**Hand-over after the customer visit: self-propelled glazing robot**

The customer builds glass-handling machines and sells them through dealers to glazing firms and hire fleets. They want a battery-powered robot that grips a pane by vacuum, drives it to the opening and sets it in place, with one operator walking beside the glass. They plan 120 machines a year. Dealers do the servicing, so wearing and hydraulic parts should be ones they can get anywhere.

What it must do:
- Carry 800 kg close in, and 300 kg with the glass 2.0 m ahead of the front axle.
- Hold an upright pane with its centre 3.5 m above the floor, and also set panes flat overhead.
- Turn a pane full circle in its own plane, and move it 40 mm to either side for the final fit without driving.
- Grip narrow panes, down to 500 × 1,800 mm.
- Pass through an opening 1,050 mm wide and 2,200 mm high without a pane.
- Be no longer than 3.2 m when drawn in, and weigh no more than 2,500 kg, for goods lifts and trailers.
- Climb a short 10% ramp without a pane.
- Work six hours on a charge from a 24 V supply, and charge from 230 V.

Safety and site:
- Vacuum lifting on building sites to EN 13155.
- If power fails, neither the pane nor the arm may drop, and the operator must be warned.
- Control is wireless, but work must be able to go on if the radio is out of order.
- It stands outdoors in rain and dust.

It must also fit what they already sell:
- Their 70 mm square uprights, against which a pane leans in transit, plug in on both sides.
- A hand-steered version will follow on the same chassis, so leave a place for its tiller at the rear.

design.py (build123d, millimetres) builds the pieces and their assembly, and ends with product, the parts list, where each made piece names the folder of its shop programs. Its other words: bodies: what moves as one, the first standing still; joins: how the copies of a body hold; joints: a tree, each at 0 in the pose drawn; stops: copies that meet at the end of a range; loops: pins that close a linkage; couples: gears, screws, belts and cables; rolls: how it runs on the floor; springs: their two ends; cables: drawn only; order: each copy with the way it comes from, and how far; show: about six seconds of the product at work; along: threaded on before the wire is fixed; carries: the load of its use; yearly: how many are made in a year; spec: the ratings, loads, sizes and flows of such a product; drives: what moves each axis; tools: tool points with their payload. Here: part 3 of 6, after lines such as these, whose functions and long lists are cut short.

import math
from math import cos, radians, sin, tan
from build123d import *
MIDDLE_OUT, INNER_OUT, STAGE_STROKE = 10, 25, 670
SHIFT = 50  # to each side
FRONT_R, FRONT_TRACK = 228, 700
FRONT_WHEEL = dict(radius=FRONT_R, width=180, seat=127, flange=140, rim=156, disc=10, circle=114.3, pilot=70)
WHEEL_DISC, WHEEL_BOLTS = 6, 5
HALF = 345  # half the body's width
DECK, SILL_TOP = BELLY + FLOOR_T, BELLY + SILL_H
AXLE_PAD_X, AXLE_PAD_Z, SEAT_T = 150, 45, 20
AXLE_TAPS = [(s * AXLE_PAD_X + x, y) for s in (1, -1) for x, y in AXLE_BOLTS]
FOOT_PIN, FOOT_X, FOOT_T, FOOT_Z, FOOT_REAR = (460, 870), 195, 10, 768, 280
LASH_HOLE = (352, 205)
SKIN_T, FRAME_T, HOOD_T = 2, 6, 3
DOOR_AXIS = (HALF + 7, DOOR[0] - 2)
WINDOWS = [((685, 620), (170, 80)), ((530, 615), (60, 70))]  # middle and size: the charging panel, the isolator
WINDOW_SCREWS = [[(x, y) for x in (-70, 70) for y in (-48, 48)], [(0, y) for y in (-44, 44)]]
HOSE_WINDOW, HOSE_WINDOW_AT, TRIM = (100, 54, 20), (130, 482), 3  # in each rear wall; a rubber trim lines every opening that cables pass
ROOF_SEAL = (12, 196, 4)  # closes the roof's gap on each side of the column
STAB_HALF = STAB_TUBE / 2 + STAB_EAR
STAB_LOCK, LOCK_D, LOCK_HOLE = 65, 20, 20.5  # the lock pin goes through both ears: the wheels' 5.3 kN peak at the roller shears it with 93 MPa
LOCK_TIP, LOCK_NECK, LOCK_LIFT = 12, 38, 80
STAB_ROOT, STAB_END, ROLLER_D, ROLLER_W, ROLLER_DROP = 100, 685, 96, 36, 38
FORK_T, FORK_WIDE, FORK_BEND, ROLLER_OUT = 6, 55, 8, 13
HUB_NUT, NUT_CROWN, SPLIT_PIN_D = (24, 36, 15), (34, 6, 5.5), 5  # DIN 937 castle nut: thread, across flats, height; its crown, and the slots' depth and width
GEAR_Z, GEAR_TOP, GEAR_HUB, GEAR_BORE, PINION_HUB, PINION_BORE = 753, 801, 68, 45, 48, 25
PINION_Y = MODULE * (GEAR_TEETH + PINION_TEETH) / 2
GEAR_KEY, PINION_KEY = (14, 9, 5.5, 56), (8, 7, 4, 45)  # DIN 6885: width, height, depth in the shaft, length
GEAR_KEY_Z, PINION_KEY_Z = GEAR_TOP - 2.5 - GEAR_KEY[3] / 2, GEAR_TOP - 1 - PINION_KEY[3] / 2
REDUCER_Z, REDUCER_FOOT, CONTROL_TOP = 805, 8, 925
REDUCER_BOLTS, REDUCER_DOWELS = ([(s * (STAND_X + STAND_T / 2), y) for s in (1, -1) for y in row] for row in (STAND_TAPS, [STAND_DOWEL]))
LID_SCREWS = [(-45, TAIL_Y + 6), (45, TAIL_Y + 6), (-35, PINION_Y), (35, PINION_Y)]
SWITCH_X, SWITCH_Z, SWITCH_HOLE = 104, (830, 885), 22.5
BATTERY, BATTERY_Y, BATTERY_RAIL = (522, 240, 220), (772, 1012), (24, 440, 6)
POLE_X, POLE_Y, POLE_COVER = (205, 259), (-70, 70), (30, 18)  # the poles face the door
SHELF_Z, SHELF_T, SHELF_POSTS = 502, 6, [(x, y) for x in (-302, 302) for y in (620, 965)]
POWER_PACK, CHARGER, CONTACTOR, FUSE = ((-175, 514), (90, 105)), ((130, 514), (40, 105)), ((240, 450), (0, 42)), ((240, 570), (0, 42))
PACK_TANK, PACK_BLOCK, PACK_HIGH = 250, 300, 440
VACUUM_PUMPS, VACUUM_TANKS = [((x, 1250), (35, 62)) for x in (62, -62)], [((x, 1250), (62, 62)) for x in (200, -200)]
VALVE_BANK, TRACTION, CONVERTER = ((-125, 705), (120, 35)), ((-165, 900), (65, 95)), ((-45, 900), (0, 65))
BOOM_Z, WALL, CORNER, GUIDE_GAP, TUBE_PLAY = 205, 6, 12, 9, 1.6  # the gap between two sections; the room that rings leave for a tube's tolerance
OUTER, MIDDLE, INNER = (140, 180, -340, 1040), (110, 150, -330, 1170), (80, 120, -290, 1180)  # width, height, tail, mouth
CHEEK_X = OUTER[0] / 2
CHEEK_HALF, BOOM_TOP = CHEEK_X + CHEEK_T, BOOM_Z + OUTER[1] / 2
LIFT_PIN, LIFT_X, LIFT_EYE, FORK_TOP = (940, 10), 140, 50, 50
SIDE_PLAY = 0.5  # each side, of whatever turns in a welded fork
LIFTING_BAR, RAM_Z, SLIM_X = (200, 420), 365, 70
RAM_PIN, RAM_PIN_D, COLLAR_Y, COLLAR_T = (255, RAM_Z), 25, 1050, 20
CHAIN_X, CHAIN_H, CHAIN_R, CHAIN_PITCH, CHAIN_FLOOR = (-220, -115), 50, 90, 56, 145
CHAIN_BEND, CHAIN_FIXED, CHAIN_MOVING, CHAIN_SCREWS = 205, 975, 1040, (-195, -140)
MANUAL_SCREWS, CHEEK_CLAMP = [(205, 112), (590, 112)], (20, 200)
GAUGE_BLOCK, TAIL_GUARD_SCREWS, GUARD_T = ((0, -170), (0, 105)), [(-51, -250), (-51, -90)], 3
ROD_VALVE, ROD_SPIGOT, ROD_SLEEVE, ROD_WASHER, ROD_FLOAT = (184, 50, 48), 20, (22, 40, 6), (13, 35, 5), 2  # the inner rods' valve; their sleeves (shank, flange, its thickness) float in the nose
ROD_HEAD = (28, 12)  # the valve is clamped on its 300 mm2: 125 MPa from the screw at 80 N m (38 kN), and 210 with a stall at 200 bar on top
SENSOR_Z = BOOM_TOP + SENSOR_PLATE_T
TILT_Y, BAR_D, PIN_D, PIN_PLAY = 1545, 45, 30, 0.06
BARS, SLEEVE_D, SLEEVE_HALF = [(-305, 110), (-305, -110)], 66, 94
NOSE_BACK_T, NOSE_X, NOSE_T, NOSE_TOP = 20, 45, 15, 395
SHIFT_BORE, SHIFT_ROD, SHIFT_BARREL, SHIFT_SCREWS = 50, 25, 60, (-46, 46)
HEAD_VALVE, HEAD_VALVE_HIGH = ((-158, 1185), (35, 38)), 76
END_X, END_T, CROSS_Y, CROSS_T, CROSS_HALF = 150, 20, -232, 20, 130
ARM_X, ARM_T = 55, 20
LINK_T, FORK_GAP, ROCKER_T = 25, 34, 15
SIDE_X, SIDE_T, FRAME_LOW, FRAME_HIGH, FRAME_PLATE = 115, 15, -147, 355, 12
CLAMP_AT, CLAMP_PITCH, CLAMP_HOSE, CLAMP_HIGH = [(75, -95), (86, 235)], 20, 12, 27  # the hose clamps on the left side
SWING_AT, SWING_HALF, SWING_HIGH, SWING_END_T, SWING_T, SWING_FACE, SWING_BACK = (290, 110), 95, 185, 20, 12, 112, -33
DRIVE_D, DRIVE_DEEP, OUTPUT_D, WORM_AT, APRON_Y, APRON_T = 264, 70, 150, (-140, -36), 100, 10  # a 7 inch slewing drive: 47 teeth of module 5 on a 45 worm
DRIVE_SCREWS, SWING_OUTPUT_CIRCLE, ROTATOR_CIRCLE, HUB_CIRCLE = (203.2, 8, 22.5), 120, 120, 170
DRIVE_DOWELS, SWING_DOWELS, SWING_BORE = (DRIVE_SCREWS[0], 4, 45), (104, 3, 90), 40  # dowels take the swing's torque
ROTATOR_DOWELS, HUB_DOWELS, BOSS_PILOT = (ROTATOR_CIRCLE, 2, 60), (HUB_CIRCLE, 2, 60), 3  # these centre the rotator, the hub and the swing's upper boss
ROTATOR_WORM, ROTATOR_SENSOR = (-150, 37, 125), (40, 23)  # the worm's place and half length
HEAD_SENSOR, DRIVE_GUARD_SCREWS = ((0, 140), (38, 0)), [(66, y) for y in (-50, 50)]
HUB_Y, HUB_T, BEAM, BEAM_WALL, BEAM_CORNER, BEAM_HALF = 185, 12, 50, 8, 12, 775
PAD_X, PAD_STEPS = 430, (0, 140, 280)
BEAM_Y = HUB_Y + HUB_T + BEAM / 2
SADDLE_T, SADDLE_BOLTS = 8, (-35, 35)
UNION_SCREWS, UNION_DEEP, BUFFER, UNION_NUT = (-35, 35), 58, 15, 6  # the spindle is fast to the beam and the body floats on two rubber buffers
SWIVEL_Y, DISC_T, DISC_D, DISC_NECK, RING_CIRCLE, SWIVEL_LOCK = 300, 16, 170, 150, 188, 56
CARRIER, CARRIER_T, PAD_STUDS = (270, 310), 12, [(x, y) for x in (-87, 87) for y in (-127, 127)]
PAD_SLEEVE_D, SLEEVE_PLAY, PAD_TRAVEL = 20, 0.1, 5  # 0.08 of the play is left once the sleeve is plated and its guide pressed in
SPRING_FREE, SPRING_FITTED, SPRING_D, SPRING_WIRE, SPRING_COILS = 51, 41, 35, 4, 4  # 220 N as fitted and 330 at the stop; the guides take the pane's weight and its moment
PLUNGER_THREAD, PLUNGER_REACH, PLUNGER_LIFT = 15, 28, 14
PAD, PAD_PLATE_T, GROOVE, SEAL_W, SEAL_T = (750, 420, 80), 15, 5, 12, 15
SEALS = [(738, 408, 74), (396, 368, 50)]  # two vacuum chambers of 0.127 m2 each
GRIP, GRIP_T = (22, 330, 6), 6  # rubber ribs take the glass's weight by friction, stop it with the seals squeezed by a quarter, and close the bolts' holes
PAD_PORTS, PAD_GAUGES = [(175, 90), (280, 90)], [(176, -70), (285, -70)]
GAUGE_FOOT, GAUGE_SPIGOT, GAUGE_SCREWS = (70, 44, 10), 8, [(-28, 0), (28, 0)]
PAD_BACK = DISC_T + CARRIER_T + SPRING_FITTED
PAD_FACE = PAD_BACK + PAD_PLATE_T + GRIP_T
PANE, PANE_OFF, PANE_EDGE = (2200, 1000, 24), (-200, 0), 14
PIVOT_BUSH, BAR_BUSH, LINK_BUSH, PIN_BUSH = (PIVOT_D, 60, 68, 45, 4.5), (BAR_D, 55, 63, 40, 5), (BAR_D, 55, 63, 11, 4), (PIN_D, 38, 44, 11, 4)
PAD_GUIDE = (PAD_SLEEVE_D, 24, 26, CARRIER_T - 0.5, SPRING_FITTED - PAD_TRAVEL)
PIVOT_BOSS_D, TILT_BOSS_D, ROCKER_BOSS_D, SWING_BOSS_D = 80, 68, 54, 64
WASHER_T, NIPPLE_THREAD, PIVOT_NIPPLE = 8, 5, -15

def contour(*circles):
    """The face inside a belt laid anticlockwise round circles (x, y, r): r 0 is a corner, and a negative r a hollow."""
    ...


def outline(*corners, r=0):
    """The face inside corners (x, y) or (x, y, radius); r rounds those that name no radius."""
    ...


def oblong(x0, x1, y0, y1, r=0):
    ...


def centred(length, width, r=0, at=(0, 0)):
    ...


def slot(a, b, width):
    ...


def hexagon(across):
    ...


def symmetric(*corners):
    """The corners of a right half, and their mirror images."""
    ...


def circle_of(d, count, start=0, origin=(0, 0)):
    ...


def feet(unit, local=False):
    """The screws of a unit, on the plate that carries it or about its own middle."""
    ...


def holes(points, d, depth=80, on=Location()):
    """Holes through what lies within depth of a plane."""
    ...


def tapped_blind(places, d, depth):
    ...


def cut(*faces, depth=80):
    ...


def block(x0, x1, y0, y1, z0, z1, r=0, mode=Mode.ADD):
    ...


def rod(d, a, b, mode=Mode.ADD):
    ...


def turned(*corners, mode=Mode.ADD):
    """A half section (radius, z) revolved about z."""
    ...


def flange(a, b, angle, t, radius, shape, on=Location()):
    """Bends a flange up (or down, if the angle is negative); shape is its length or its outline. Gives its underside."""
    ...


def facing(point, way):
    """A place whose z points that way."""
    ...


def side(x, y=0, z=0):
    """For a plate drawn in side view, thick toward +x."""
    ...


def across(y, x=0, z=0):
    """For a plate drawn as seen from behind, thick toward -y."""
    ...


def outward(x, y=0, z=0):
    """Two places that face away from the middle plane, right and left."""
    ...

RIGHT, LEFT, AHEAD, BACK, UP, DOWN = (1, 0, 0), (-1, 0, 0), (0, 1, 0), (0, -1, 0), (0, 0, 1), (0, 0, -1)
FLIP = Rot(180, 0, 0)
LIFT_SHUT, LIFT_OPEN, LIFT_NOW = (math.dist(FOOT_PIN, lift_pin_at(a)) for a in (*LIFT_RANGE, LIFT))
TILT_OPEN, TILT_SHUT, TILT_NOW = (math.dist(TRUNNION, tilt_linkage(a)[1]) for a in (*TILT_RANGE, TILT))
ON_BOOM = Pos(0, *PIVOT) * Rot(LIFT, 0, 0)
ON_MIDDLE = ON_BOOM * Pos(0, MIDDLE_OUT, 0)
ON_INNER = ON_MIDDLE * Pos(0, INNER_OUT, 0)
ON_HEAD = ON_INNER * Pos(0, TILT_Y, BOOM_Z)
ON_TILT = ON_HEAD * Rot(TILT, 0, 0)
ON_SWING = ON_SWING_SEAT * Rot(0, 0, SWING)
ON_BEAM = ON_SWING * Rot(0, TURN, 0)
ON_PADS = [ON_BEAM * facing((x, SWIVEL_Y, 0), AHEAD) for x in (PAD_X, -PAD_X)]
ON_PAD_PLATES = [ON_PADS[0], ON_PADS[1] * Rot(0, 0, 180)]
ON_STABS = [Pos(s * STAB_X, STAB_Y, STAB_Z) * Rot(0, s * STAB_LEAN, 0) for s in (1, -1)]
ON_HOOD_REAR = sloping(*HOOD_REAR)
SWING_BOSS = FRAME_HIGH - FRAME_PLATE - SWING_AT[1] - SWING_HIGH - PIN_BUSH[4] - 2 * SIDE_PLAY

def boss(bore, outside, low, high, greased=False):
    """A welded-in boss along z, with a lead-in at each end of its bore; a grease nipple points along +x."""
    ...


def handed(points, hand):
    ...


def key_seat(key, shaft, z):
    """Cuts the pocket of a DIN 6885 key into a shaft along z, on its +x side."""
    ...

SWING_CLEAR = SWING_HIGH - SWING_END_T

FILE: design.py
def make_swing_channel():
    """Drawn on its web, whose front is z = 0; the flanges point back."""
    t, radius = SWING_T, 20
    half, deep = SWING_HALF - t - radius, SWING_FACE - SWING_BACK - t - radius
    with BuildPart() as sheet:
        extrude(oblong(-half, half, -SWING_CLEAR, SWING_CLEAR), t)
        for s in (1, -1):
            wall = flange((s * half, s * SWING_CLEAR), (s * half, -s * SWING_CLEAR), 90, t, radius, deep)
            cut(*[wall * slot((x - 18, deep - 40), (x + 18, deep - 40), 24) for x in (-105, 0, 105)], depth=t + 1)
        holes([(0, 0)], 42, t + 1)
        holes(circle_of(ROTATOR_CIRCLE, 6, 30), 13.5, t + 1)
        holes(handed(circle_of(*ROTATOR_DOWELS), -1), 12, t + 1)
        holes([(x, 0) for x in UNION_SCREWS], 6, t + 1)
    return sheet.part


def swing_end():
    return outline(*symmetric((40, -70, 20), (SWING_HALF, SWING_BACK), (SWING_HALF, SWING_FACE, 20)))


def make_swing_top():
    with BuildPart() as plate:
        extrude(swing_end(), SWING_END_T)
        holes([(0, 0)], SWING_BOSS_D + 0.2, BOSS_PILOT, Pos(0, 0, SWING_END_T))
    return plate.part


def make_swing_boss():
    return boss(PIN_BUSH[1], SWING_BOSS_D, -BOSS_PILOT, SWING_BOSS, True)


def make_swing_bottom():
    with BuildPart() as plate:
        extrude(swing_end(), SWING_END_T)
        holes(circle_of(SWING_OUTPUT_CIRCLE, 6), 13.5)
        holes(circle_of(*SWING_DOWELS), 16)
        holes([(0, 0)], SWING_BORE)  # the vacuum tubes
    return plate.part


# ======== Beam and pads


def make_hub_plate():
    with BuildPart() as plate:
        extrude(outline(*symmetric((60, -140, 20), (150, -60, 20), (200, -35, 8), (200, 35, 8), (150, 60, 20), (60, 140, 20))), HUB_T)
        holes(circle_of(HUB_CIRCLE, 6, 30), 13.5)
        holes(circle_of(*HUB_DOWELS), 12)
        holes([(0, 0)], 24)
    return plate.part


def make_beam():
    """Along z, about its middle; the cross holes let the pads be set out."""
    with BuildPart() as tube:
        extrude(centred(BEAM, BEAM, BEAM_CORNER), BEAM_HALF, both=True)
        cut(centred(BEAM - 2 * BEAM_WALL, BEAM - 2 * BEAM_WALL, BEAM_CORNER - BEAM_WALL), depth=BEAM_HALF)
        holes([(0, s * (PAD_X + step + x)) for s in (1, -1) for step in PAD_STEPS for x in SADDLE_BOLTS], 10.5, on=across(0))
        holes([(0, 0)], 22, on=side(0))
    return tube.part


def make_saddle_cheek():
    back = BEAM_Y - SWIVEL_Y
    with BuildPart() as plate:
        extrude(outline((-55, back - 20, 15), (55, back - 20, 15), (55, 0), (-55, 0)), SADDLE_T)
        holes([(x, back) for x in SADDLE_BOLTS], 10.5)
    return plate.part


def make_swivel_disc():
    with BuildPart() as part:
        turned((0, 0), (DISC_NECK / 2 - 1.2, 0), (DISC_NECK / 2 - 0.2, 1), (DISC_NECK / 2 - 0.2, DISC_T / 2), (DISC_D / 2 - 0.5, DISC_T / 2), (DISC_D / 2 - 0.5, DISC_T), (0, DISC_T))
        holes([(0, -SWIVEL_LOCK)], 16)
    return part.part


def make_swivel_ring():
    step = DISC_T / 2 - 0.15
    with BuildPart() as ring:
        turned((DISC_NECK / 2, 2), (102, 2), (103, 3), (103, DISC_T), (DISC_D / 2, DISC_T), (DISC_D / 2, step), (DISC_NECK / 2, step))
        holes(circle_of(RING_CIRCLE, 6), 6.6)
    return ring.part


def make_carrier():
    with BuildPart() as plate:
        extrude(centred(*CARRIER, 20), CARRIER_T)
        holes(PAD_STUDS, PAD_GUIDE[1])
        holes(circle_of(236, 16)[1:4], 14)
        holes(circle_of(RING_CIRCLE, 6), 6)
        holes(circle_of(2 * SWIVEL_LOCK, 4), 10.5)
    return plate.part


def make_pad_sleeve():
    """Slides in its guide. It finds its place on the bolt, in its wide bore, before that is tightened."""
    r, length = (PAD_SLEEVE_D - SLEEVE_PLAY) / 2, CARRIER_T + SPRING_FITTED
    with BuildPart() as sleeve:
        turned((6.25, 0), (r - 0.5, 0), (r, 0.5), (r, length - 0.5), (r - 0.5, length), (6.25, length))
    return sleeve.part


def make_pad_spring():
    with BuildPart() as spring:
        turned((SPRING_D / 2 - SPRING_WIRE, 0), (SPRING_D / 2, 0), (SPRING_D / 2, SPRING_FITTED), (SPRING_D / 2 - SPRING_WIRE, SPRING_FITTED))
    return spring.part


def seal_band(length, width, corner):
    inner = centred(length - 2 * SEAL_W, width - 2 * SEAL_W, corner - SEAL_W)
    return Face(centred(length, width, corner).outer_wire(), [inner.outer_wire()])


def make_pad_plate():
    with BuildPart() as plate:
        extrude(centred(*PAD), PAD_PLATE_T)
        for seal in SEALS:
            extrude(Pos(0, 0, PAD_PLATE_T - GROOVE) * seal_band(*seal), GROOVE, dir=UP, mode=Mode.SUBTRACT)
        holes(PAD_STUDS, 12)
        holes(PAD_PORTS, 10)
        holes(PAD_GAUGES, GAUGE_SPIGOT)
        tapped_blind([Pos(x + dx, y + dy) * FLIP for x, y in PAD_GAUGES for dx, dy in GAUGE_SCREWS], 5, 8)
    return plate.part


def make_grip_strip():
    with BuildPart() as strip:
        extrude(centred(*GRIP), GRIP_T)
    return strip.part


def make_outer_seal():
    with BuildPart() as seal:
        extrude(seal_band(*SEALS[0]), SEAL_T, dir=UP)
    return seal.part


def make_inner_seal():
    with BuildPart() as seal:
        extrude(seal_band(*SEALS[1]), SEAL_T, dir=UP)
    return seal.part


# ======== Standard parts

KEY_SIZE = {3: 2.5, 5: 4, 6: 5, 8: 6, 10: 8, 12: 10, 16: 14, 20: 10}
CAP_HEAD = {3: 5.5, 5: 8.5, 6: 10, 8: 13, 10: 16, 12: 18, 16: 24}
BUTTON_HEAD = {3: (5.7, 1.65, 2), 5: (9.5, 2.75, 3), 6: (10.5, 3.3, 4), 8: (14, 4.4, 5), 10: (17.5, 5.5, 6)}
HEXAGON = {6: (10, 4, 5.2), 8: (13, 5.3, 6.8), 10: (16, 6.4, 8.4), 12: (18, 7.5, 10.8), 20: (30, 12.5, 18)}  # across flats, bolt head, nut


def shank(d, length):
    lead = min(0.12 * d, 0.6)
    return [(0, -length), (d / 2 - lead, -length), (d / 2, lead - length), (d / 2, 0)]


def key_socket(across_flats, top, deep):
    extrude(Pos(0, 0, top - deep) * hexagon(across_flats), deep, mode=Mode.SUBTRACT)


def make_cap_screw(d, length):
    with BuildPart() as screw:  # ISO 4762
        turned(*shank(d, length), (CAP_HEAD[d] / 2, 0), (CAP_HEAD[d] / 2, 0.9 * d), (0.45 * CAP_HEAD[d], d), (0, d))
        key_socket(KEY_SIZE[d], d, 0.55 * d)
    return screw.part


def make_button_screw(d, length):
    head, high, key = BUTTON_HEAD[d]
    with BuildPart() as screw:  # ISO 7380
        turned(*shank(d, length), (head / 2, 0), (head / 2, 0.15 * high), (0.45 * head, 0.4 * high), (0.35 * head, 0.75 * high), (0.22 * head, high), (0, high))
        key_socket(key, high, 0.6 * high)
    return screw.part


def make_countersunk_screw(length):
    with BuildPart() as screw:  # ISO 10642 M10
        turned((0, -length), (4, -length), (5, 1 - length), (5, -6.2), (11.2, 0), (0, 0))
        key_socket(6, 0, 4.4)
    return screw.part


def make_bolt(d, length):
    with BuildPart() as bolt:  # ISO 4017
        turned(*shank(d, length), (0, 0))
        extrude(hexagon(HEXAGON[d][0]), HEXAGON[d][1])
    return bolt.part


def make_set_screw(d, length):
    with BuildPart() as screw:  # ISO 4026
        turned(*shank(d, length), (0, 0))
        key_socket(KEY_SIZE[d], 0, 0.39 * length)
    return screw.part


def make_threaded_rod(d, length):
    with BuildPart() as stud:
        turned(*shank(d, length), (0, 0))
    return stud.part


def make_nut(d, high=None, across_flats=None):
    with BuildPart() as nut:  # ISO 4032, or ISO 4035 where a height is given
        extrude(hexagon(across_flats or HEXAGON[d][0]), high or HEXAGON[d][2])
        holes([(0, 0)], d)
    return nut.part


def make_lock_nut(d):
    across_flats, _, high = HEXAGON[d]
    with BuildPart() as nut:  # ISO 7040
        extrude(hexagon(across_flats), high)
        turned((0, high), (0.47 * across_flats, high), (0.4 * across_flats, high + 0.3 * d), (0, high + 0.3 * d))
        holes([(0, 0)], d)
    return nut.part


def make_bearing_nut(size):
    """A slotted lock nut; a grub screw in its rim presses a threaded insert onto the shaft."""
    bore, outside, high = size
    with BuildPart() as nut:
        turned((bore / 2, 0), (outside / 2 - 3, 0), (outside / 2, 1.5), (outside / 2, high), (bore / 2, high))
        with PolarLocations(outside / 2, 4, 45):
            Box(4, 5, 2 * high, mode=Mode.SUBTRACT)
        extrude(side(outside / 2, 0, high / 2) * hexagon(2.5), 3, both=True, mode=Mode.SUBTRACT)
    return nut.part


def make_castle_nut():
    (d, across_flats, high), (crown, deep, wide) = HUB_NUT, NUT_CROWN
    with BuildPart() as nut:  # DIN 937
        extrude(hexagon(across_flats), high - deep)
        rod(crown, (0, 0, 0), (0, 0, high))
        holes([(0, 0)], d)
        with Locations((0, 0, high)), PolarLocations(0, 3):
            Box(2 * crown, wide, 2 * deep, mode=Mode.SUBTRACT)
    return nut.part


def make_split_pin():
    """Along x, with its legs spread round the nut's crown."""
    d, reach = SPLIT_PIN_D - 0.4, NUT_CROWN[0] / 2 + 0.5
    with BuildPart() as part:  # ISO 1234
        rod(d, (-reach - d / 2, 0, 0), (reach + 1.5, 0, 0))
        with Locations((reach + d, 0, 0)):
            Torus(0.75 * d, 0.25 * d)
        for s in (1, -1):
            rod(0.45 * d, (-reach - d / 4, 0, 0), (-reach, 8 * s, 0))
    return part.part


def make_buffer():
    with BuildPart() as buffer:
        turned(*shank(6, 10), (BUFFER / 2, 0), (BUFFER / 2, BUFFER), (3, BUFFER), (3, BUFFER - 8), (0, BUFFER - 8))
    return buffer.part


def make_blanking_plug():
    """The sheet's outer face is z = 0."""
    r = SWITCH_HOLE / 2
    with BuildPart() as part:
        turned((0, 0), (r - 2, 0), (r - 2, -6), (r - 0.5, -6), (r + 0.6, -SKIN_T), (r, -SKIN_T), (r, 0), (15, 0), (15, 3, 2), (0, 3))
    return part.part


def make_ring(bore, outside, high):
    with BuildPart() as ring:
        turned((bore / 2, 0), (outside / 2, 0), (outside / 2, high), (bore / 2, high))
    return ring.part


def make_key(key):
    width, height, _, length = key
    with BuildPart() as part:  # DIN 6885 A
        extrude(slot((0, (width - length) / 2), (0, (length - width) / 2), width), height)
    return part.part


def make_bearing_cone(size):
    """Of a tapered roller bearing, with its rollers; the wide face is z = 0."""
    bore, outside, wide = size
    middle = (bore + outside) / 4
    with BuildPart() as ring:
        turned((bore / 2, 0), (middle + 1.5, 0), (middle - 1.5, wide), (bore / 2, wide))
    return ring.part


def make_bearing_cup(size):
    bore, outside, wide = size
    middle = (bore + outside) / 4
    with BuildPart() as ring:
        turned((middle + 0.92, wide / 5), (outside / 2, wide / 5), (outside / 2, wide), (middle - 1.48, wide))
    return ring.part


def make_dowel(d, length):
    lead = d / 10
    with BuildPart() as dowel:  # ISO 2338
        turned((0, 0), (d / 2 - lead, 0), (d / 2, lead), (d / 2, length - lead), (d / 2 - lead, length), (0, length))
    return dowel.part


def make_grease_nipple():
    with BuildPart() as nipple:  # DIN 71412 A
        turned(*shank(6, NIPPLE_THREAD), (2.4, 0), (2.4, 6), (3.25, 7.5), (3.25, 8.5), (2, 10), (0, 10))
        extrude(hexagon(7), 3)
        holes([(0, 0)], 2)
    return nipple.part


def make_eye_bolt():
    with BuildPart() as bolt:  # DIN 580
        turned(*shank(10, 17), (12.5, 0), (12.5, 4), (9, 8), (0, 8))
        with Locations(Pos(0, 0, 22.5) * Rot(90, 0, 0)):
            Torus(17.5, 4.9)
    return bolt.part


def make_shackle():
    """A D shackle that hangs from its pin, which lies along z."""
    with BuildPart() as bow:
        extrude(Plane.YZ * outline((0, -19), (-62, -19, 18), (-62, 19, 18), (0, 19), (0, 9), (-52, 9, 8), (-52, -9, 8), (0, -9)), 5, both=True)
        rod(24, (0, 0, 9), (0, 0, 19))
        rod(24, (0, 0, -19), (0, 0, -9))
        holes([(0, 0)], 12)
    return bow.part


def make_shackle_pin():
    with BuildPart() as part:
        turned(*shank(12, 38), (9, 0), (9, 4), (0, 4))
        block(-3, 3, -8, 8, 4, 16)
    return part.part


def make_plunger_body():
    """An indexing plunger, M16 x 1.5; its shoulder is z = 0."""
    with BuildPart() as body:
        extrude(hexagon(19), 40)
        rod(16, (0, 0, -PLUNGER_THREAD), (0, 0, 0))
        holes([(0, 0)], 10.1)
        rod(13, (0, 0, 4), (0, 0, 8 + PLUNGER_LIFT), Mode.SUBTRACT)
    return body.part


def make_plunger_pin():
    with BuildPart() as part:
        turned((0, -PLUNGER_REACH), (4, -PLUNGER_REACH), (5, 1 - PLUNGER_REACH), (5, 4), (6.4, 4), (6.4, 8), (5, 8), (5, 60), (0, 60))
        rod(13, (-28, 0, 62), (28, 0, 62))
    return part.part


def make_lock_pin():
    """A ball-lock pin; its collar lies on z = 0, and its balls catch under the lower ear."""
    r, tip = LOCK_D / 2 - 0.03, -2 * STAB_HALF - LOCK_TIP
    with BuildPart() as part:
        turned((0, tip), (r - 2, tip), (r, tip + 3), (r, 0), (14, 0), (14, 5), (9, 5), (9, LOCK_NECK), (0, LOCK_NECK))
    return part.part


def make_lock_handle():
    with BuildPart() as handle:
        extrude(across(9, 0, LOCK_NECK) * outline(*symmetric((10, 0), (10, 18, 6), (40, 16, 4), (40, 30, 6), (10, 34))), 18)
        rod(9, (0, 0, LOCK_NECK), (0, 0, LOCK_NECK + 38))  # the button that frees the balls
    return handle.part


def make_hinge_pin():
    """The lower half of a weld-on lift-off hinge, along z."""
    with BuildPart() as half:
        turned((0, -32), (3, -32), (5, -28), (5, 0), (3, 0), (3, 20), (0, 20))
        block(HALF - DOOR_AXIS[0], 0, -5, -1, -28, 0)
    return half.part


def make_hinge_socket():
    with BuildPart() as half:
        turned((3.05, 0), (5, 0), (5, 28), (3, 32), (0, 32), (0, 22), (3.05, 22))
        block(HALF + SKIN_T - DOOR_AXIS[0], -3.1, 2, 12, 0, 28)
    return half.part


def make_latch_body():
    """A quarter-turn latch; the door's outer face is z = 0."""
    with BuildPart() as body:
        turned((4.05, -14), (8, -14), (8, 0), (12, 0), (12, 4), (4.05, 4))
    return body.part


def make_latch_handle():
    with BuildPart() as handle:
        turned((0, -14), (4, -14), (4, 4), (7, 4), (7, 10), (0, 10))
        block(-16, 16, -2.5, 2.5, 10, 24, 2)
        holes([(0, 0)], 5, 10, Pos(0, 0, -14))
    return handle.part


def make_latch_cam():
    with BuildPart() as cam:
        extrude(Pos(0, 0, -17) * slot((0, 0), (24, 0), 16), 3)
        block(24, 42, -7, 7, -7.2, -4.2)
        block(24, 27, -7, 7, -14, -7.2)
        holes([(0, 0)], 5.5)
    return cam.part


# ======== Wheels and drives


def make_tyre(wheel):
    """A turf tyre with staggered chevron blocks; the axle is z."""
    r, half, seat, lip, rim = wheel["radius"], wheel["width"] / 2, wheel["seat"], wheel["flange"], wheel["rim"] / 2 - 4
    rows, lane = 34, (half - 6) / 2.5
    step = 2 * math.pi * r / rows
    wall = [(seat, rim), (lip, rim), ((lip + r) / 2 - 12, half + 1, 30), (r - 8, half - 2, 14)]
    with BuildPart() as tyre:
        turned(*wall, *[(c[0], -c[1], *c[2:]) for c in reversed(wall)])
        w, h = lane / 2 - 2, step / 2 - 3
        chevron = outline((-h - 4, -w), (h - 4, -w), (h + 4, 0), (h - 4, w), (-h - 4, w), (-h + 4, 0))
        lugs = [Solid.extrude(side(r - 22) * chevron, (22 - drop, 0, 0)) for drop in (1, 1.4, 4)]
        add([Rot(0, 0, 360 * (k + lane_no % 2 / 2) / rows) * Pos(0, 0, lane_no * lane) * lugs[abs(lane_no)] for k in range(rows) for lane_no in range(-2, 3)])
    return tyre.part


def make_rim(wheel):
    """A pressed steel rim; z points outward."""
    seat, lip, half, face = wheel["seat"], wheel["flange"], wheel["rim"] / 2, wheel["disc"]
    with BuildPart() as rim:
        turned((seat, 4 - half), (lip, 4 - half), (lip, -half), (seat - 4, -half, 6), (seat - 4, face - 14), (seat - 16, face - 8), (seat - 16, face), (wheel["pilot"] / 2, face), (wheel["pilot"] / 2, face + WHEEL_DISC), (seat - 22, face + WHEEL_DISC, 6), (seat - 16, face + 24, 6), (seat - 4, face + 28, 3), (seat - 4, half, 6), (lip, half), (lip, half - 4), (seat, half - 4))
        holes(circle_of(wheel["circle"], WHEEL_BOLTS), 13)
        rod(8, (0, seat - 10, face + 22), (0, seat - 24, face + 44))  # valve
    return rim.part


def make_drive_axle():
    """Differential, reduction, motor and brake in one"""
    with BuildPart() as axle:
        rod(70, (-300, 0, 0), (300, 0, 0))
        rod(190, (-70, 0, 0), (50, 0, 0))
        extrude(side(-75) * contour((0, 0, 90), (-155, 60, 78)), 60)
        rod(146, (-15, -155, 60), (155, -155, 60))
        rod(110, (155, -155, 60), (185, -155, 60))
        block(30, 100, -185, -125, 120, 150, 5)
        for s in (1, -1):
            block(s * AXLE_PAD_X - 38, s * AXLE_PAD_X + 38, -65, 65, 0, AXLE_PAD_Z, 6)
            rod(40, (s * 110, 0, 0), (s * 300, 0, 0), Mode.SUBTRACT)
        holes(AXLE_TAPS, 12, 24, Pos(0, 0, AXLE_PAD_Z))
    return axle.part


def make_half_shaft():
    face, inner = FRONT_WHEEL["disc"], 300 - FRONT_TRACK / 2
    with BuildPart() as shaft:
        turned((0, inner - 185), (19.95, inner - 185), (19.95, inner + 0.1), (42, inner + 0.1), (42, face - 15), (75, face - 15), (75, face), (34.9, face), (34.9, face + 22, 8), (0, face + 22))
        holes(circle_of(FRONT_WHEEL["circle"], WHEEL_BOLTS), 12)
    return shaft.part


def orbit_motor(place, d, length):
    """Adds an orbital motor along z: its flange, its gerotor and the bolts of its end cap."""
    with Locations(place):
        Cylinder(d / 2 - 7, 35, align=(Align.CENTER, Align.CENTER, Align.MIN))
        with Locations((0, 0, 35)):
            Cylinder(d / 2, length - 41, align=(Align.CENTER, Align.CENTER, Align.MIN))
        with Locations(*[(*p, length - 3) for p in circle_of(d - 18, 7)]):
            Cylinder(5.5, 6)


def make_steering_reducer():
    """A size 63 worm reducer with its orbital motor and an angle sensor; z = 0 is its flange."""
    with BuildPart() as unit:
        block(-85, 85, -48, 60, 0, REDUCER_FOOT, 6)
        rod(104, (0, 0, REDUCER_FOOT), (0, 0, CONTROL_TOP - REDUCER_Z))
        rod(60, (-60, 63, 55), (95, 63, 55))
        orbit_motor(facing((95, 63, 55), RIGHT), 74, 185)
        rod(30, (-85, 63, 55), (-60, 63, 55))
        rod(34, (0, 0, 0), (0, 0, 60), Mode.SUBTRACT)
        holes([(x, y - PINION_Y) for x, y in REDUCER_BOLTS], 11, 10)
        holes([(x, y - PINION_Y) for x, y in REDUCER_DOWELS], 10, 10)
        holes([(x, 0) for x, _ in LID_SCREWS[2:]], 6, 14, Pos(0, 0, CONTROL_TOP - REDUCER_Z))
    return unit.part

def make_reducer_shaft():
    low, shoulder = GEAR_Z - REDUCER_Z, GEAR_TOP - REDUCER_Z
    with BuildPart() as shaft:
        turned((0, low + 0.5), (PINION_BORE / 2 - 0.01, low + 0.5), (PINION_BORE / 2 - 0.01, shoulder), (16.95, shoulder), (16.95, 59.9), (0, 59.9))
        key_seat(PINION_KEY, PINION_BORE, PINION_KEY_Z - REDUCER_Z)
        holes([(0, 0)], 10, 16, Pos(0, 0, low + 0.5))
    return shaft.part


def make_swing_drive():
    """An enclosed worm slewing drive; it hangs under z = 0, with its motor to the right and its angle sensor to the left."""
    (y, z), r, seat = WORM_AT, DRIVE_D / 2, OUTPUT_D / 2 + 0.1
    with BuildPart() as unit:
        turned((seat, 0), (r, 0, 4), (r, -DRIVE_DEEP, 8), (SWING_BORE / 2, -DRIVE_DEEP), (SWING_BORE / 2, -60), (seat, -60))
        rod(68, (-105, y, z), (140, y, z))
        rod(40, (-128, y, z), (-105, y, z))
        orbit_motor(facing((140, y, z), RIGHT), 76, 145)
        block(182, 226, y - 10, y + 52, z - 56, z - 24, 2)  # ports and cross relief
        holes(circle_of(*DRIVE_SCREWS), 12, 24)
        holes(circle_of(*DRIVE_DOWELS), 12, 14)
        holes(DRIVE_GUARD_SCREWS, 8, 16, Pos(0, 0, -DRIVE_DEEP))
    return unit.part


def make_drive_guard():
    """Shields the vacuum tubes under the swing drive. Drawn on its upper flange, with z downward."""
    t, radius, half, high = GUARD_T, GUARD_T, 62, 86
    with BuildPart() as sheet:
        extrude(oblong(50, 80, -half, half), t)
        wall = flange((80, half), (80, -half), 90, t, radius, high)
        cut(*[wall * slot((x, 26), (x, high - 26), 32) for x in (-28, 28)], depth=t + 1)
        flange((-half, high), (half, high), 90, t, radius, outline(*symmetric((half, 0), (half, 12), (26, 12, 6), (26, 70, 10))), wall)
        holes(DRIVE_GUARD_SCREWS, 9, t + 1)
    return sheet.part


SWING_OUTPUT = SWING_AT[1] - SWING_HIGH - FRAME_LOW


def make_swing_output():
    with BuildPart() as ring:
        rod(OUTPUT_D, (0, 0, -59.9), (0, 0, SWING_OUTPUT))
        holes(circle_of(SWING_OUTPUT_CIRCLE, 6), 12, 24, Pos(0, 0, SWING_OUTPUT))
        holes(circle_of(*SWING_DOWELS), 16, 15, Pos(0, 0, SWING_OUTPUT))
        holes([(0, 0)], SWING_BORE)
    return ring.part


ROTATOR_DEEP = HUB_Y - SWING_FACE


def make_rotator():
    """An enclosed worm slewing drive; z runs forward from its base. The worm stands at its left, with the motor above and the angle sensor below."""
    (x, z, half), (sensor, long) = ROTATOR_WORM, ROTATOR_SENSOR
    with BuildPart() as unit:
        turned((21, 0), (85, 0), (85, 6), (132, 6, 8), (132, 58, 8), (100.1, 58), (100.1, 30), (21, 30))
        rod(62, (x, -half, z), (x, half, z))
        rod(sensor, (x, half, z), (x, half + long, z))
        block(x, -102, -85, 85, 10, 58)
        orbit_motor(facing((x, -half, z), BACK), 66, 150)
        holes(circle_of(ROTATOR_CIRCLE, 6, 30), 12, 22)
        holes(circle_of(*ROTATOR_DOWELS), 12, 14)
    return unit.part


def make_rotator_output():
    with BuildPart() as ring:
        turned((21, 30.1), (100, 30.1), (100, ROTATOR_DEEP), (21, ROTATOR_DEEP))
        holes(circle_of(HUB_CIRCLE, 6, 30), 12, 24, Pos(0, 0, ROTATOR_DEEP))
        holes(circle_of(*HUB_DOWELS), 12, 14, Pos(0, 0, ROTATOR_DEEP))
    return ring.part


def make_rotary_union():
    """z runs back from the swing channel's web."""
    with BuildPart() as body:
        extrude(Pos(0, 0, BUFFER) * slot(*[(x, 0) for x in UNION_SCREWS], 20), 6)
        rod(50, (0, 0, 2), (0, 0, UNION_DEEP))
        rod(30.1, (0, 0, 0), (0, 0, 50), Mode.SUBTRACT)
        holes([(x, 0) for x in UNION_SCREWS], 6.6)
    return body.part


SPINDLE_SHOULDER = -SWING_T - ROTATOR_DEEP
SPINDLE_END = SPINDLE_SHOULDER - HUB_T - BEAM - 27


def make_union_spindle():
    """Its shoulder bears on the hub plate, and a nut on the beam."""
    step = SPINDLE_SHOULDER - HUB_T + 1
    with BuildPart() as spindle:
        turned((0, 49.9), (15, 49.9), (15, SPINDLE_SHOULDER), (11.95, SPINDLE_SHOULDER), (11.95, step + 1), (10, step), (10, SPINDLE_END), (0, SPINDLE_END))
    return spindle.part


# ======== Cylinders, along y. Each piston stops on the ends of its bore

PISTON = 40


def bore_out(bore, rod_d, start, stroke, mouth):
    rod(bore, (0, start, 0), (0, start + stroke + PISTON, 0), Mode.SUBTRACT)
    rod(rod_d + 0.1, (0, start, 0), (0, mouth, 0), Mode.SUBTRACT)


def piston_rod(bore, rod_d, start, end):
    rod(bore - 0.1, (0, start, 0), (0, start + PISTON, 0))
    rod(rod_d, (0, start, 0), (0, end, 0))


def eye(outside, wide, bore=PIN_D):
    rod(outside, (-wide / 2, 0, 0), (wide / 2, 0, 0))
    holes([(0, 0)], bore, wide, side(0))


def holding_valve(y, z, x=0):
    """Adds a counterbalance valve block with its two cartridges."""
    block(x - 22, x + 22, y - 45, y + 45, z - 8, z + 36, 3)
    rod(22, (x, y - 68, z + 20), (x, y + 68, z + 20))


def make_lift_barrel():
    with BuildPart() as barrel:
        rod(83, (0, 45, 0), (0, 690, 0))
        rod(90, (0, 650, 0), (0, 690, 0))
        rod(52, (0, 0, 0), (0, 45, 0))
        holding_valve(400, 44)
        rod(18, (0, 400, 80), (0, 400, 94))  # the knob that lowers the boom by hand
        rod(12, (0, 100, 46), (0, 640, 46))
        eye(60, 2 * (FOOT_X - LIFT_X) - 1)
        bore_out(70, 40, 160, LIFT_OPEN - LIFT_SHUT, 690)
    return barrel.part


def make_lift_rod():
    with BuildPart() as part:
        piston_rod(70, 40, 160 - LIFT_SHUT, 0)
        eye(62, LIFT_EYE)
    return part.part


RAM_SHUT = COLLAR_Y - RAM_PIN[0]


def make_middle_barrel():
    with BuildPart() as barrel:
        rod(63, (0, 28, 0), (0, RAM_SHUT - 15, 0))
        rod(40, (0, 0, 0), (0, 28, 0))
        holding_valve(200, 34)
        holding_valve(520, 34)
        rod(10, (0, 60, 35), (0, RAM_SHUT - 40, 35))
        eye(50, 2 * CHEEK_X - 1, RAM_PIN_D)
        bore_out(50, 30, 42, STAGE_STROKE, RAM_SHUT)
    return barrel.part


def make_middle_rod():
    with BuildPart() as part:
        piston_rod(50, 30, 42 - RAM_SHUT, 0)
        holes([(0, 0)], 16, 28, across(0))
    return part.part


SLIM_LENGTH, SLIM_NECK, SLIM_END = 730, 34, -ROD_SLEEVE[2] - 0.5


def make_inner_barrel():
    """Its shoulder is y = 0; the neck is threaded M30 x 1.5."""
    with BuildPart() as barrel:
        rod(50, (0, -SLIM_LENGTH, 0), (0, 0, 0))
        rod(30, (0, 0, 0), (0, SLIM_NECK, 0))
        bore_out(40, 22, 10 - SLIM_LENGTH, STAGE_STROKE, SLIM_NECK)
    return barrel.part


def make_inner_rod():
    """y = 0 is the nose's back. The valve sits against the rod's upset head, on the spigot in which its two oil ways end."""
    shoulder = -ROD_SLEEVE[2] - ROD_VALVE[1]
    with BuildPart() as part:
        piston_rod(40, 22, 10 - SLIM_LENGTH - (INNER[3] - COLLAR_Y), shoulder)
        rod(ROD_HEAD[0], (0, shoulder - ROD_HEAD[1], 0), (0, shoulder, 0))
        rod(ROD_SPIGOT, (0, shoulder, 0), (0, SLIM_END, 0))
        holes([(0, 0)], 12, 26, across(SLIM_END))
    return part.part


def make_rod_valve():
    """A manifold across both inner rods, with their counterbalance valve: no hose holds the load. Its front is y = 0."""
    length, deep, high = ROD_VALVE
    with BuildPart() as unit:
        extrude(across(0) * centred(length, high, 6), deep)
        rod(24, (36, -deep / 2, 0), (36, -deep / 2, high / 2 + 30))
        holes([(-SLIM_X, 0), (SLIM_X, 0)], ROD_SPIGOT + 0.05, on=across(0))
        holes([(0, 0)], 26, on=across(0))
    return unit.part


SHIFT_REACH = END_X - NOSE_X - NOSE_T


def make_shift_barrel():
    """Its flange bears on y = 0."""
    with BuildPart() as barrel:
        rod(SHIFT_BARREL, (0, -152, 0), (0, 12, 0))
        extrude(across(12) * contour((0, SHIFT_SCREWS[0], 12), (0.01, 0, 34), (0, SHIFT_SCREWS[1], 12), (-0.01, 0, 34)), 12)
        holes([(0, z) for z in SHIFT_SCREWS], 11, 13, across(0))
        bore_out(SHIFT_BORE, SHIFT_ROD, -143, 2 * SHIFT, 12)
    return barrel.part


def make_shift_rod():
    with BuildPart() as part:
        piston_rod(SHIFT_BORE, SHIFT_ROD, SHIFT - 143 - SHIFT_REACH, 0)
        holes([(0, 0)], 12, 24, across(0))
    return part.part


def make_tilt_barrel():
    """Its trunnions lie on y = 0."""
    with BuildPart() as barrel:
        rod(95, (0, -402, 0), (0, 0, 0))
        block(SIDE_PLAY - ARM_X, ARM_X - SIDE_PLAY, -30, 30, -45, 45, 4)
        block(-28, 28, 14, 30, -45, 45, mode=Mode.SUBTRACT)  # the wiper lies back, 7 behind the rod's step when shut
        block(-92, -40, -230, -130, -22, 30, 3)
        rod(22, (-68, -255, 6), (-68, -105, 6))
        bore_out(80, 40, -390, TILT_OPEN - TILT_SHUT, 30)
        for s in (1, -1):
            rod(PIN_D, (s * 33, 0, 0), (s * ARM_X, 0, 0), Mode.SUBTRACT)
    return barrel.part


def make_tilt_rod():
    with BuildPart() as part:
        piston_rod(80, 40, -390 - TILT_SHUT, -64)
        rod(32, (0, -64, 0), (0, 0, 0))
        eye(56, FORK_GAP - 2 * SIDE_PLAY)
    return part.part


# The energy chain is drawn in side view, thick toward +x. Its bend rolls forward by half the boom's 1340 of travel, and ends 100 short of the fixed end.
CHAIN_WIDE, CHAIN_LOW = CHAIN_X[1] - CHAIN_X[0], CHAIN_FLOOR + CHAIN_H / 2
CHAIN_HIGH, CHAIN_SPLIT = CHAIN_LOW + 2 * CHAIN_R, CHAIN_MOVING - 16
CHAIN_LINES = [(-196, 13), (-181, 13), (-168, 10), (-158, 6), (-149, 8), (-139, 8)]  # x and diameter: two hoses, the valves' and the sensors' cables, two vacuum tubes


def chain_links(band, places, inset, thick, high):
    """Adds the two side bands, and a pair of cross bars for each link, and sinks a shallow round recess for each pin in the left band."""
    for z in (inset, CHAIN_WIDE - inset - thick):
        extrude(Pos(0, 0, z) * band, thick)
    with Locations(*[place * Pos(0, s * (high / 2 - 3), CHAIN_WIDE / 2) for place in places[1::2] for s in (1, -1)]):
        Box(20, 4, CHAIN_WIDE - 2 * (inset + thick))
    with Locations(*[place * Pos(0, 0, inset) for place in places[::2]]):
        Cylinder(7, 4, mode=Mode.SUBTRACT)


def strain_relief(y, z):
    """The holes in which an end bracket grips the lines."""
    for x, d in CHAIN_LINES:
        rod(d + 0.4, (y - 16, z, x - CHAIN_X[0]), (y + 16, z, x - CHAIN_X[0]), Mode.SUBTRACT)


def make_energy_chain():
    out, middle = CHAIN_H / 2, (CHAIN_BEND, CHAIN_LOW + CHAIN_R)
    lower, bend, upper = CHAIN_FIXED - 40 - CHAIN_BEND, math.pi * CHAIN_R, CHAIN_SPLIT - 15 - CHAIN_BEND

    def link(s):
        if s < lower:
            return Pos(CHAIN_BEND + lower - s, CHAIN_LOW)
        if s < lower + bend:
            return Pos(*middle) * Rot(0, 0, -math.degrees((s - lower) / CHAIN_R)) * Pos(0, -CHAIN_R)
        return Pos(CHAIN_BEND + s - lower - bend, CHAIN_HIGH)

    band = contour((CHAIN_FIXED + 15, CHAIN_LOW - out), (CHAIN_FIXED + 15, CHAIN_LOW + out), (*middle, out - CHAIN_R), (CHAIN_SPLIT, CHAIN_HIGH - out), (CHAIN_SPLIT, CHAIN_HIGH + out), (*middle, CHAIN_R + out))
    with BuildPart() as chain:
        chain_links(band, [link(CHAIN_PITCH * k / 2) for k in range(int(2 * (lower + bend + upper) / CHAIN_PITCH) + 1)], 0, 10, CHAIN_H)
        block(CHAIN_FIXED - 15, CHAIN_FIXED + 40, CHAIN_FLOOR, CHAIN_FLOOR + 5, 0, CHAIN_WIDE)
        block(CHAIN_FIXED + 15, CHAIN_FIXED + 40, CHAIN_FLOOR, CHAIN_LOW + 14, 0, CHAIN_WIDE)
        strain_relief(CHAIN_FIXED + 28, CHAIN_LOW)
        holes([(CHAIN_FIXED, x - CHAIN_X[0]) for x in CHAIN_SCREWS], 6.6, 6, across(CHAIN_FLOOR))
    return chain.part


def make_chain_end():
    tail, high = CHAIN_BEND + 5, CHAIN_H - 12
    with BuildPart() as chain:
        chain_links(oblong(tail, CHAIN_MOVING, CHAIN_HIGH - high / 2, CHAIN_HIGH + high / 2), [Pos(CHAIN_MOVING - 45 - CHAIN_PITCH * k / 2, CHAIN_HIGH) for k in range(28)], 10.5, 6, high)
        block(CHAIN_MOVING - 15, CHAIN_MOVING + 15, CHAIN_HIGH - CHAIN_H / 2, NOSE_TOP, 0, CHAIN_WIDE)
        strain_relief(CHAIN_MOVING, CHAIN_HIGH)
        holes([(CHAIN_MOVING, x - CHAIN_X[0]) for x in CHAIN_SCREWS], 6, 16, across(NOSE_TOP))
    return chain.part


# ======== Bought units. Each stands on z = 0, on a foot plate with its screw holes

FOOT = 4


def unit_foot(unit, across_x=20, across_y=20):
    dx, dy = unit[1]
    block(-dx - across_x / 2, dx + across_x / 2, -dy - across_y / 2, dy + across_y / 2, 0, FOOT, 4)
    holes(feet(unit, True), 6.6)


def make_battery():
    length, width, high = BATTERY
    with BuildPart() as unit:
        extrude(centred(length, width, 8), high)
        for y in POLE_Y:  # angle terminals, bolted from the end under insulating caps
            block(*POLE_X, y - POLE_COVER[0] / 2, y + POLE_COVER[0] / 2, high, high + POLE_COVER[1], 4)
    return unit.part


def make_power_pack():
    with BuildPart() as unit:
        unit_foot(POWER_PACK)
        block(-100, 100, -90, 90, FOOT, PACK_TANK, 20)
        block(-65, 65, -65, 65, PACK_TANK, PACK_BLOCK, 6)
        rod(116, (0, 0, PACK_BLOCK), (0, 0, PACK_HIGH))
        rod(30, (-80, -68, PACK_TANK), (-80, -68, PACK_TANK + 25))  # filler
    return unit.part


def make_charger():
    with BuildPart() as unit:
        unit_foot(CHARGER, 30)
        block(-55, 45, -92, 92, FOOT, 190, 6)
        with GridLocations(0, 20, 1, 9), Locations((50, 0, 100)):
            Box(10, 4, 170)
    return unit.part


def make_contactor():
    with BuildPart() as unit:
        unit_foot(CONTACTOR, 50)
        block(-25, 25, -28, 28, FOOT, 95, 5)
        for y in (-14, 14):
            rod(12, (0, y, 95), (0, y, 112))
    return unit.part


def make_fuse():
    with BuildPart() as unit:
        unit_foot(FUSE, 36)
        block(-18, 18, -32, 32, FOOT, 36, 4)
        for y in (-20, 20):
            rod(12, (0, y, 36), (0, y, 50))
    return unit.part


def make_earth_terminal():
    with BuildPart() as lug:
        extrude(contour((0, 0, 7), (0, 18, 3)), 2)
        holes([(0, 0)], 6.4)
    return lug.part


def panel_unit(k, deep):
    """Adds a unit behind a window of the right panel, whose inner face is z = 0."""
    (_, (width, high)), screws = WINDOWS[k], WINDOW_SCREWS[k]
    block(-width / 2 - 6, width / 2 + 6, -screws[-1][1] - 7, screws[-1][1] + 7, -8, 0, 4)
    block(-width / 2, width / 2, -high / 2, high / 2, -deep, -8, 4)
    holes(screws, 5, 8)


def make_charging_panel():
    with BuildPart() as unit:
        panel_unit(0, 45)
        block(5, 70, -8, 28, 0, 1, 2)  # display
        block(-62, -22, -24, 22, -20, 0, 4, Mode.SUBTRACT)  # inlet
    return unit.part


def make_isolator():
    with BuildPart() as unit:
        panel_unit(1, 55)
        rod(46, (0, 0, -16), (0, 0, 0), Mode.SUBTRACT)
        block(-5, 5, -19, 19, -16, 1, 3)  # handle
    return unit.part


def make_trim(window, wall):
    length, width, corner = window
    with BuildPart() as trim:
        extrude(Pos(0, 0, -2) * centred(length, width, corner), wall + 4)
        cut(centred(length - 2 * TRIM, width - 2 * TRIM, corner - TRIM))
    return trim.part


def make_roof_seal():
    with BuildPart() as strip:
        extrude(centred(*ROOF_SEAL[:2]), ROOF_SEAL[2])
    return strip.part


def make_vacuum_pump():
    with BuildPart() as unit:
        unit_foot(VACUUM_PUMPS[0])
        rod(66, (0, -50, 35), (0, 20, 35))
        block(-40, 40, 5, 50, FOOT, 110, 6)
    return unit.part


def make_vacuum_tank():
    with BuildPart() as unit:
        unit_foot(VACUUM_TANKS[0])
        turned((0, FOOT), (68, FOOT), (68, 330, 40), (10, 330), (10, 345), (0, 345))
    return unit.part


def valve_stack(count, pitch, deep):
    """Adds a manifold with a row of double-solenoid valves."""
    half = count * pitch / 2
    block(-half, half, -deep, deep, FOOT, 36, 2)
    with GridLocations(pitch, 0, count, 1):
        with Locations((0, 0, 55)):
            Box(pitch - 4, 40, 38)
        with Locations(Pos(0, 0, 57) * Rot(90, 0, 0)):
            Cylinder(pitch / 2 - 4, 2 * deep + 44)


def make_valve_bank():
    with BuildPart() as unit:
        unit_foot(VALVE_BANK)
        valve_stack(4, 46, 36)
        block(92, 112, -28, 28, FOOT, 74, 2)  # inlet
    return unit.part


def make_head_valve():
    with BuildPart() as unit:
        unit_foot(HEAD_VALVE)
        block(-45, 45, -28, 28, FOOT, HEAD_VALVE_HIGH, 3)
        with Locations(*[Pos(0, y, z) * Rot(0, 90, 0) for y in (-14, 14) for z in (22, 50)]):
            Cylinder(11, 116)
        holes([(0, y) for y in (-20, 20)], 6, 12, Pos(0, 0, HEAD_VALVE_HIGH))
    return unit.part


def make_case(unit, length, width, high):
    """A sealed electronic unit with its plug on top."""
    with BuildPart() as case:
        unit_foot(unit, length - 2 * unit[1][0] if length > 2 * unit[1][0] else 20, width - 2 * unit[1][1] if width > 2 * unit[1][1] else 20)
        block(-length / 2, length / 2, -width / 2, width / 2, FOOT, high, 5)
        block(-0.4 * length, 0.4 * length, -12, 12, high, high + 10, 3)
    return case.part


def make_gauge_block():
    """The two circuits' check and release valves, with a gauge each."""
    with BuildPart() as unit:
        unit_foot(GAUGE_BLOCK, 40)
        block(-30, 66, -92, 92, FOOT, 52, 3)
        for x in (-6, 42):
            rod(14, (x, -78, 52), (x, -78, 70))
            rod(44, (x, -92, 86), (x, -66, 86))
        for x, z in ((x, z) for x in (-20, 56) for z in (16, 42)):  # the end cover's screws
            rod(10, (x, -96, z), (x, -92, z))
    return unit.part


def make_vacuum_filter():
    """Lies on its clip, on z = 0."""
    with BuildPart() as unit:
        block(-12, 34, -12, 12, 0, FOOT, 3)
        rod(30, (0, -45, 18), (0, 45, 18))
        rod(18, (0, -80, 18), (0, 85, 18))
        rod(18, (0, 76, 18), (0, 76, 42))
        holes([(24, 0)], 9)
    return unit.part


def make_manual_tube():
    half = (MANUAL_SCREWS[1][0] - MANUAL_SCREWS[0][0]) / 2
    with BuildPart() as unit:
        block(-half - 12, half + 12, -12, 12, 0, FOOT, 5)
        block(20 - half, half - 20, -12, 0, 0, 20)
        rod(80, (20 - half, -27, 48), (half - 20, -27, 48))
        rod(88, (20 - half, -27, 48), (70 - half, -27, 48))
        holes([(-half, 0), (half, 0)], 9)
    return unit.part


def make_panel_device(head, high, stem=0):
    """A 22 mm panel device; the panel's face is z = 0."""
    with BuildPart() as unit:
        turned((0, -34), (11, -34), (11, 0), (15, 0), (15, 6), *([(9, 6), (9, stem), (head / 2, stem)] if stem else [(head / 2, 6)]), (head / 2, high, 3), (0, high))
    return unit.part


def make_vacuum_switch():
    with BuildPart() as unit:
        block(-15, 15, -15, 15, -28, 0)
        block(-18, 18, -18, 18, 0, 6, 2)
        block(-13, 13, -3, 13, 5, 6, mode=Mode.SUBTRACT)
    return unit.part


def make_lamp():
    with BuildPart() as unit:
        turned((0, -8), (8, -8), (8, 0), (14, 0), (14, 14), (0, 14))
        rod(34, (0, -12, 28), (0, 75, 28))
    return unit.part


def make_aerial():
    with BuildPart() as unit:
        turned((0, -8), (8, -8), (8, 0), (24, 0), (22, 22, 8), (0, 22))
    return unit.part


def make_handset():
    """Two joysticks, a stop button, and the two buttons that must both be pressed to let a pane go."""
    with BuildPart() as unit:
        block(-115, 115, -58, 58, 0, 55, 18)
        for s in (1, -1):
            rod(34, (s * 68, 0, 55), (s * 68, 0, 68))
            rod(16, (s * 68, 0, 68), (s * 68, 0, 100))
            rod(14, (s * 95, -38, 55), (s * 95, -38, 61))
        rod(30, (0, -25, 55), (0, -25, 75))
    return unit.part


def make_hose_clamp():
    with BuildPart() as unit:
        extrude(centred(36, 30, 3), CLAMP_HIGH)
        holes([(s * CLAMP_PITCH / 2, CLAMP_HOSE) for s in (1, -1)], 11, on=across(0))
        holes([(0, 0)], 6.6)
    return unit.part


def make_pad_gauge():
    with BuildPart() as unit:
        turned((0, GAUGE_FOOT[2]), (21, GAUGE_FOOT[2]), (21, 32), (18, 32), (18, 30), (0, 30))
    return unit.part


def make_gauge_foot():
    """Its spigot seals in the pad plate with an O-ring."""
    with BuildPart() as unit:
        extrude(centred(*GAUGE_FOOT[:2], 6), GAUGE_FOOT[2])
        turned(*shank(GAUGE_SPIGOT, 9), (0, 0))
        holes(GAUGE_SCREWS, 5.5)
    return unit.part


def make_pad_port():
    with BuildPart() as unit:
        extrude(hexagon(14), 8)
        turned((2.5, -9), (5, -9), (5, 8), (6.5, 8), (6.5, 22), (2.5, 22))
        holes([(0, 0)], 5)
    return unit.part


def make_pane():
    with BuildPart() as glass:
        extrude(centred(PANE[0] - 2 * PANE_EDGE, PANE[1] - 2 * PANE_EDGE), PANE[2])
    return glass.part


def make_pane_edge():
    with BuildPart() as edge:
        extrude(centred(*PANE[:2]), PANE[2])
        cut(centred(PANE[0] - 2 * PANE_EDGE, PANE[1] - 2 * PANE_EDGE))
    return edge.part


# ======== Assembly. Of a pair, the right copy comes first

if __name__ == "__main__":

    def at(place, points, z=0):
        return [place * Pos(x, y, z) for x, y in points]

    def each(frame, places):
        return [frame * place for place in places]

    def laid(piece, places):
        return [place * piece for place in places]

    def on_all(frames, *places):
        return [frame * place for frame in frames for place in places]

    def up(z):
        return Pos(0, 0, z)

    def standing(frame, *units):
        return [frame * Pos(*unit[0]) for unit in units]

    def unit_screws(frame, *units):
        return [place for unit in units for place in at(frame, feet(unit), FOOT)]

    on_deck, on_shelf, on_boom_top = up(DECK), up(SHELF_Z + SHELF_T), ON_BOOM * up(SENSOR_Z)
    outer_axis, middle_axis, inner_axis = (frame * up(BOOM_Z) for frame in (ON_BOOM, ON_MIDDLE, ON_INNER))
    right_skin, left_skin = side(HALF - SKIN_T), Location(Plane((SKIN_T - HALF, 0, 0), x_dir=BACK, z_dir=LEFT))
    right_cheek, on_rear_wall = ON_BOOM * side(CHEEK_HALF), ON_HOOD_REAR * up(-FRAME_T)
    on_windows = at(right_skin, [middle for middle, _ in WINDOWS])
    on_valve_shelf = ON_INNER * up(NOSE_TOP + 8)
    on_chain_foot = at(ON_BOOM, [(x, CHAIN_FIXED) for x in CHAIN_SCREWS], CHAIN_FLOOR)
    on_guard = on_valve_shelf * Pos(HEAD_VALVE[0][0], HEAD_VALVE[0][1] - 20, HEAD_VALVE_HIGH)
    on_shift = ON_HEAD * Pos(NOSE_X + NOSE_T, BARS[0][0], 0) * Rot(0, 0, -90)
    on_swing_drive, on_tilt_floor = ON_TILT * Pos(0, SWING_AT[0], FRAME_LOW), ON_TILT * up(FRAME_LOW + FRAME_PLATE)
    under_swing_drive = on_swing_drive * up(-DRIVE_DEEP) * FLIP
    on_web, on_rotator, on_hub = ON_SWING * across(SWING_FACE - SWING_T), facing((0, SWING_FACE, 0), AHEAD), ON_BEAM * facing((0, HUB_Y, 0), AHEAD)
    on_pane = ON_BEAM * facing((PANE_OFF[0], SWIVEL_Y + PAD_FACE, PANE_OFF[1]), AHEAD)
    on_forks = [arm * Pos(s * ROLLER_OUT, -STAB_END - ROLLER_W / 2 - 1 - FORK_T) for arm, s in zip(ON_STABS, (1, -1))]
    on_rollers = [fork * across(0, 0, -ROLLER_DROP) for fork in on_forks]
    on_arm_locks, on_plungers = on_all(ON_STABS, Pos(0, -STAB_LOCK, STAB_HALF) * Rot(0, 0, 90)), on_all(ON_PADS, Pos(0, -SWIVEL_LOCK) * FLIP)
    on_gauges = on_all(ON_PAD_PLATES, *[Pos(*p, PAD_BACK) * FLIP for p in PAD_GAUGES])
    on_shackles = [place * Rot(0, 0, turn) for place, turn in zip(outward(HALF - 5, *LASH_HOLE), (0, 180))]
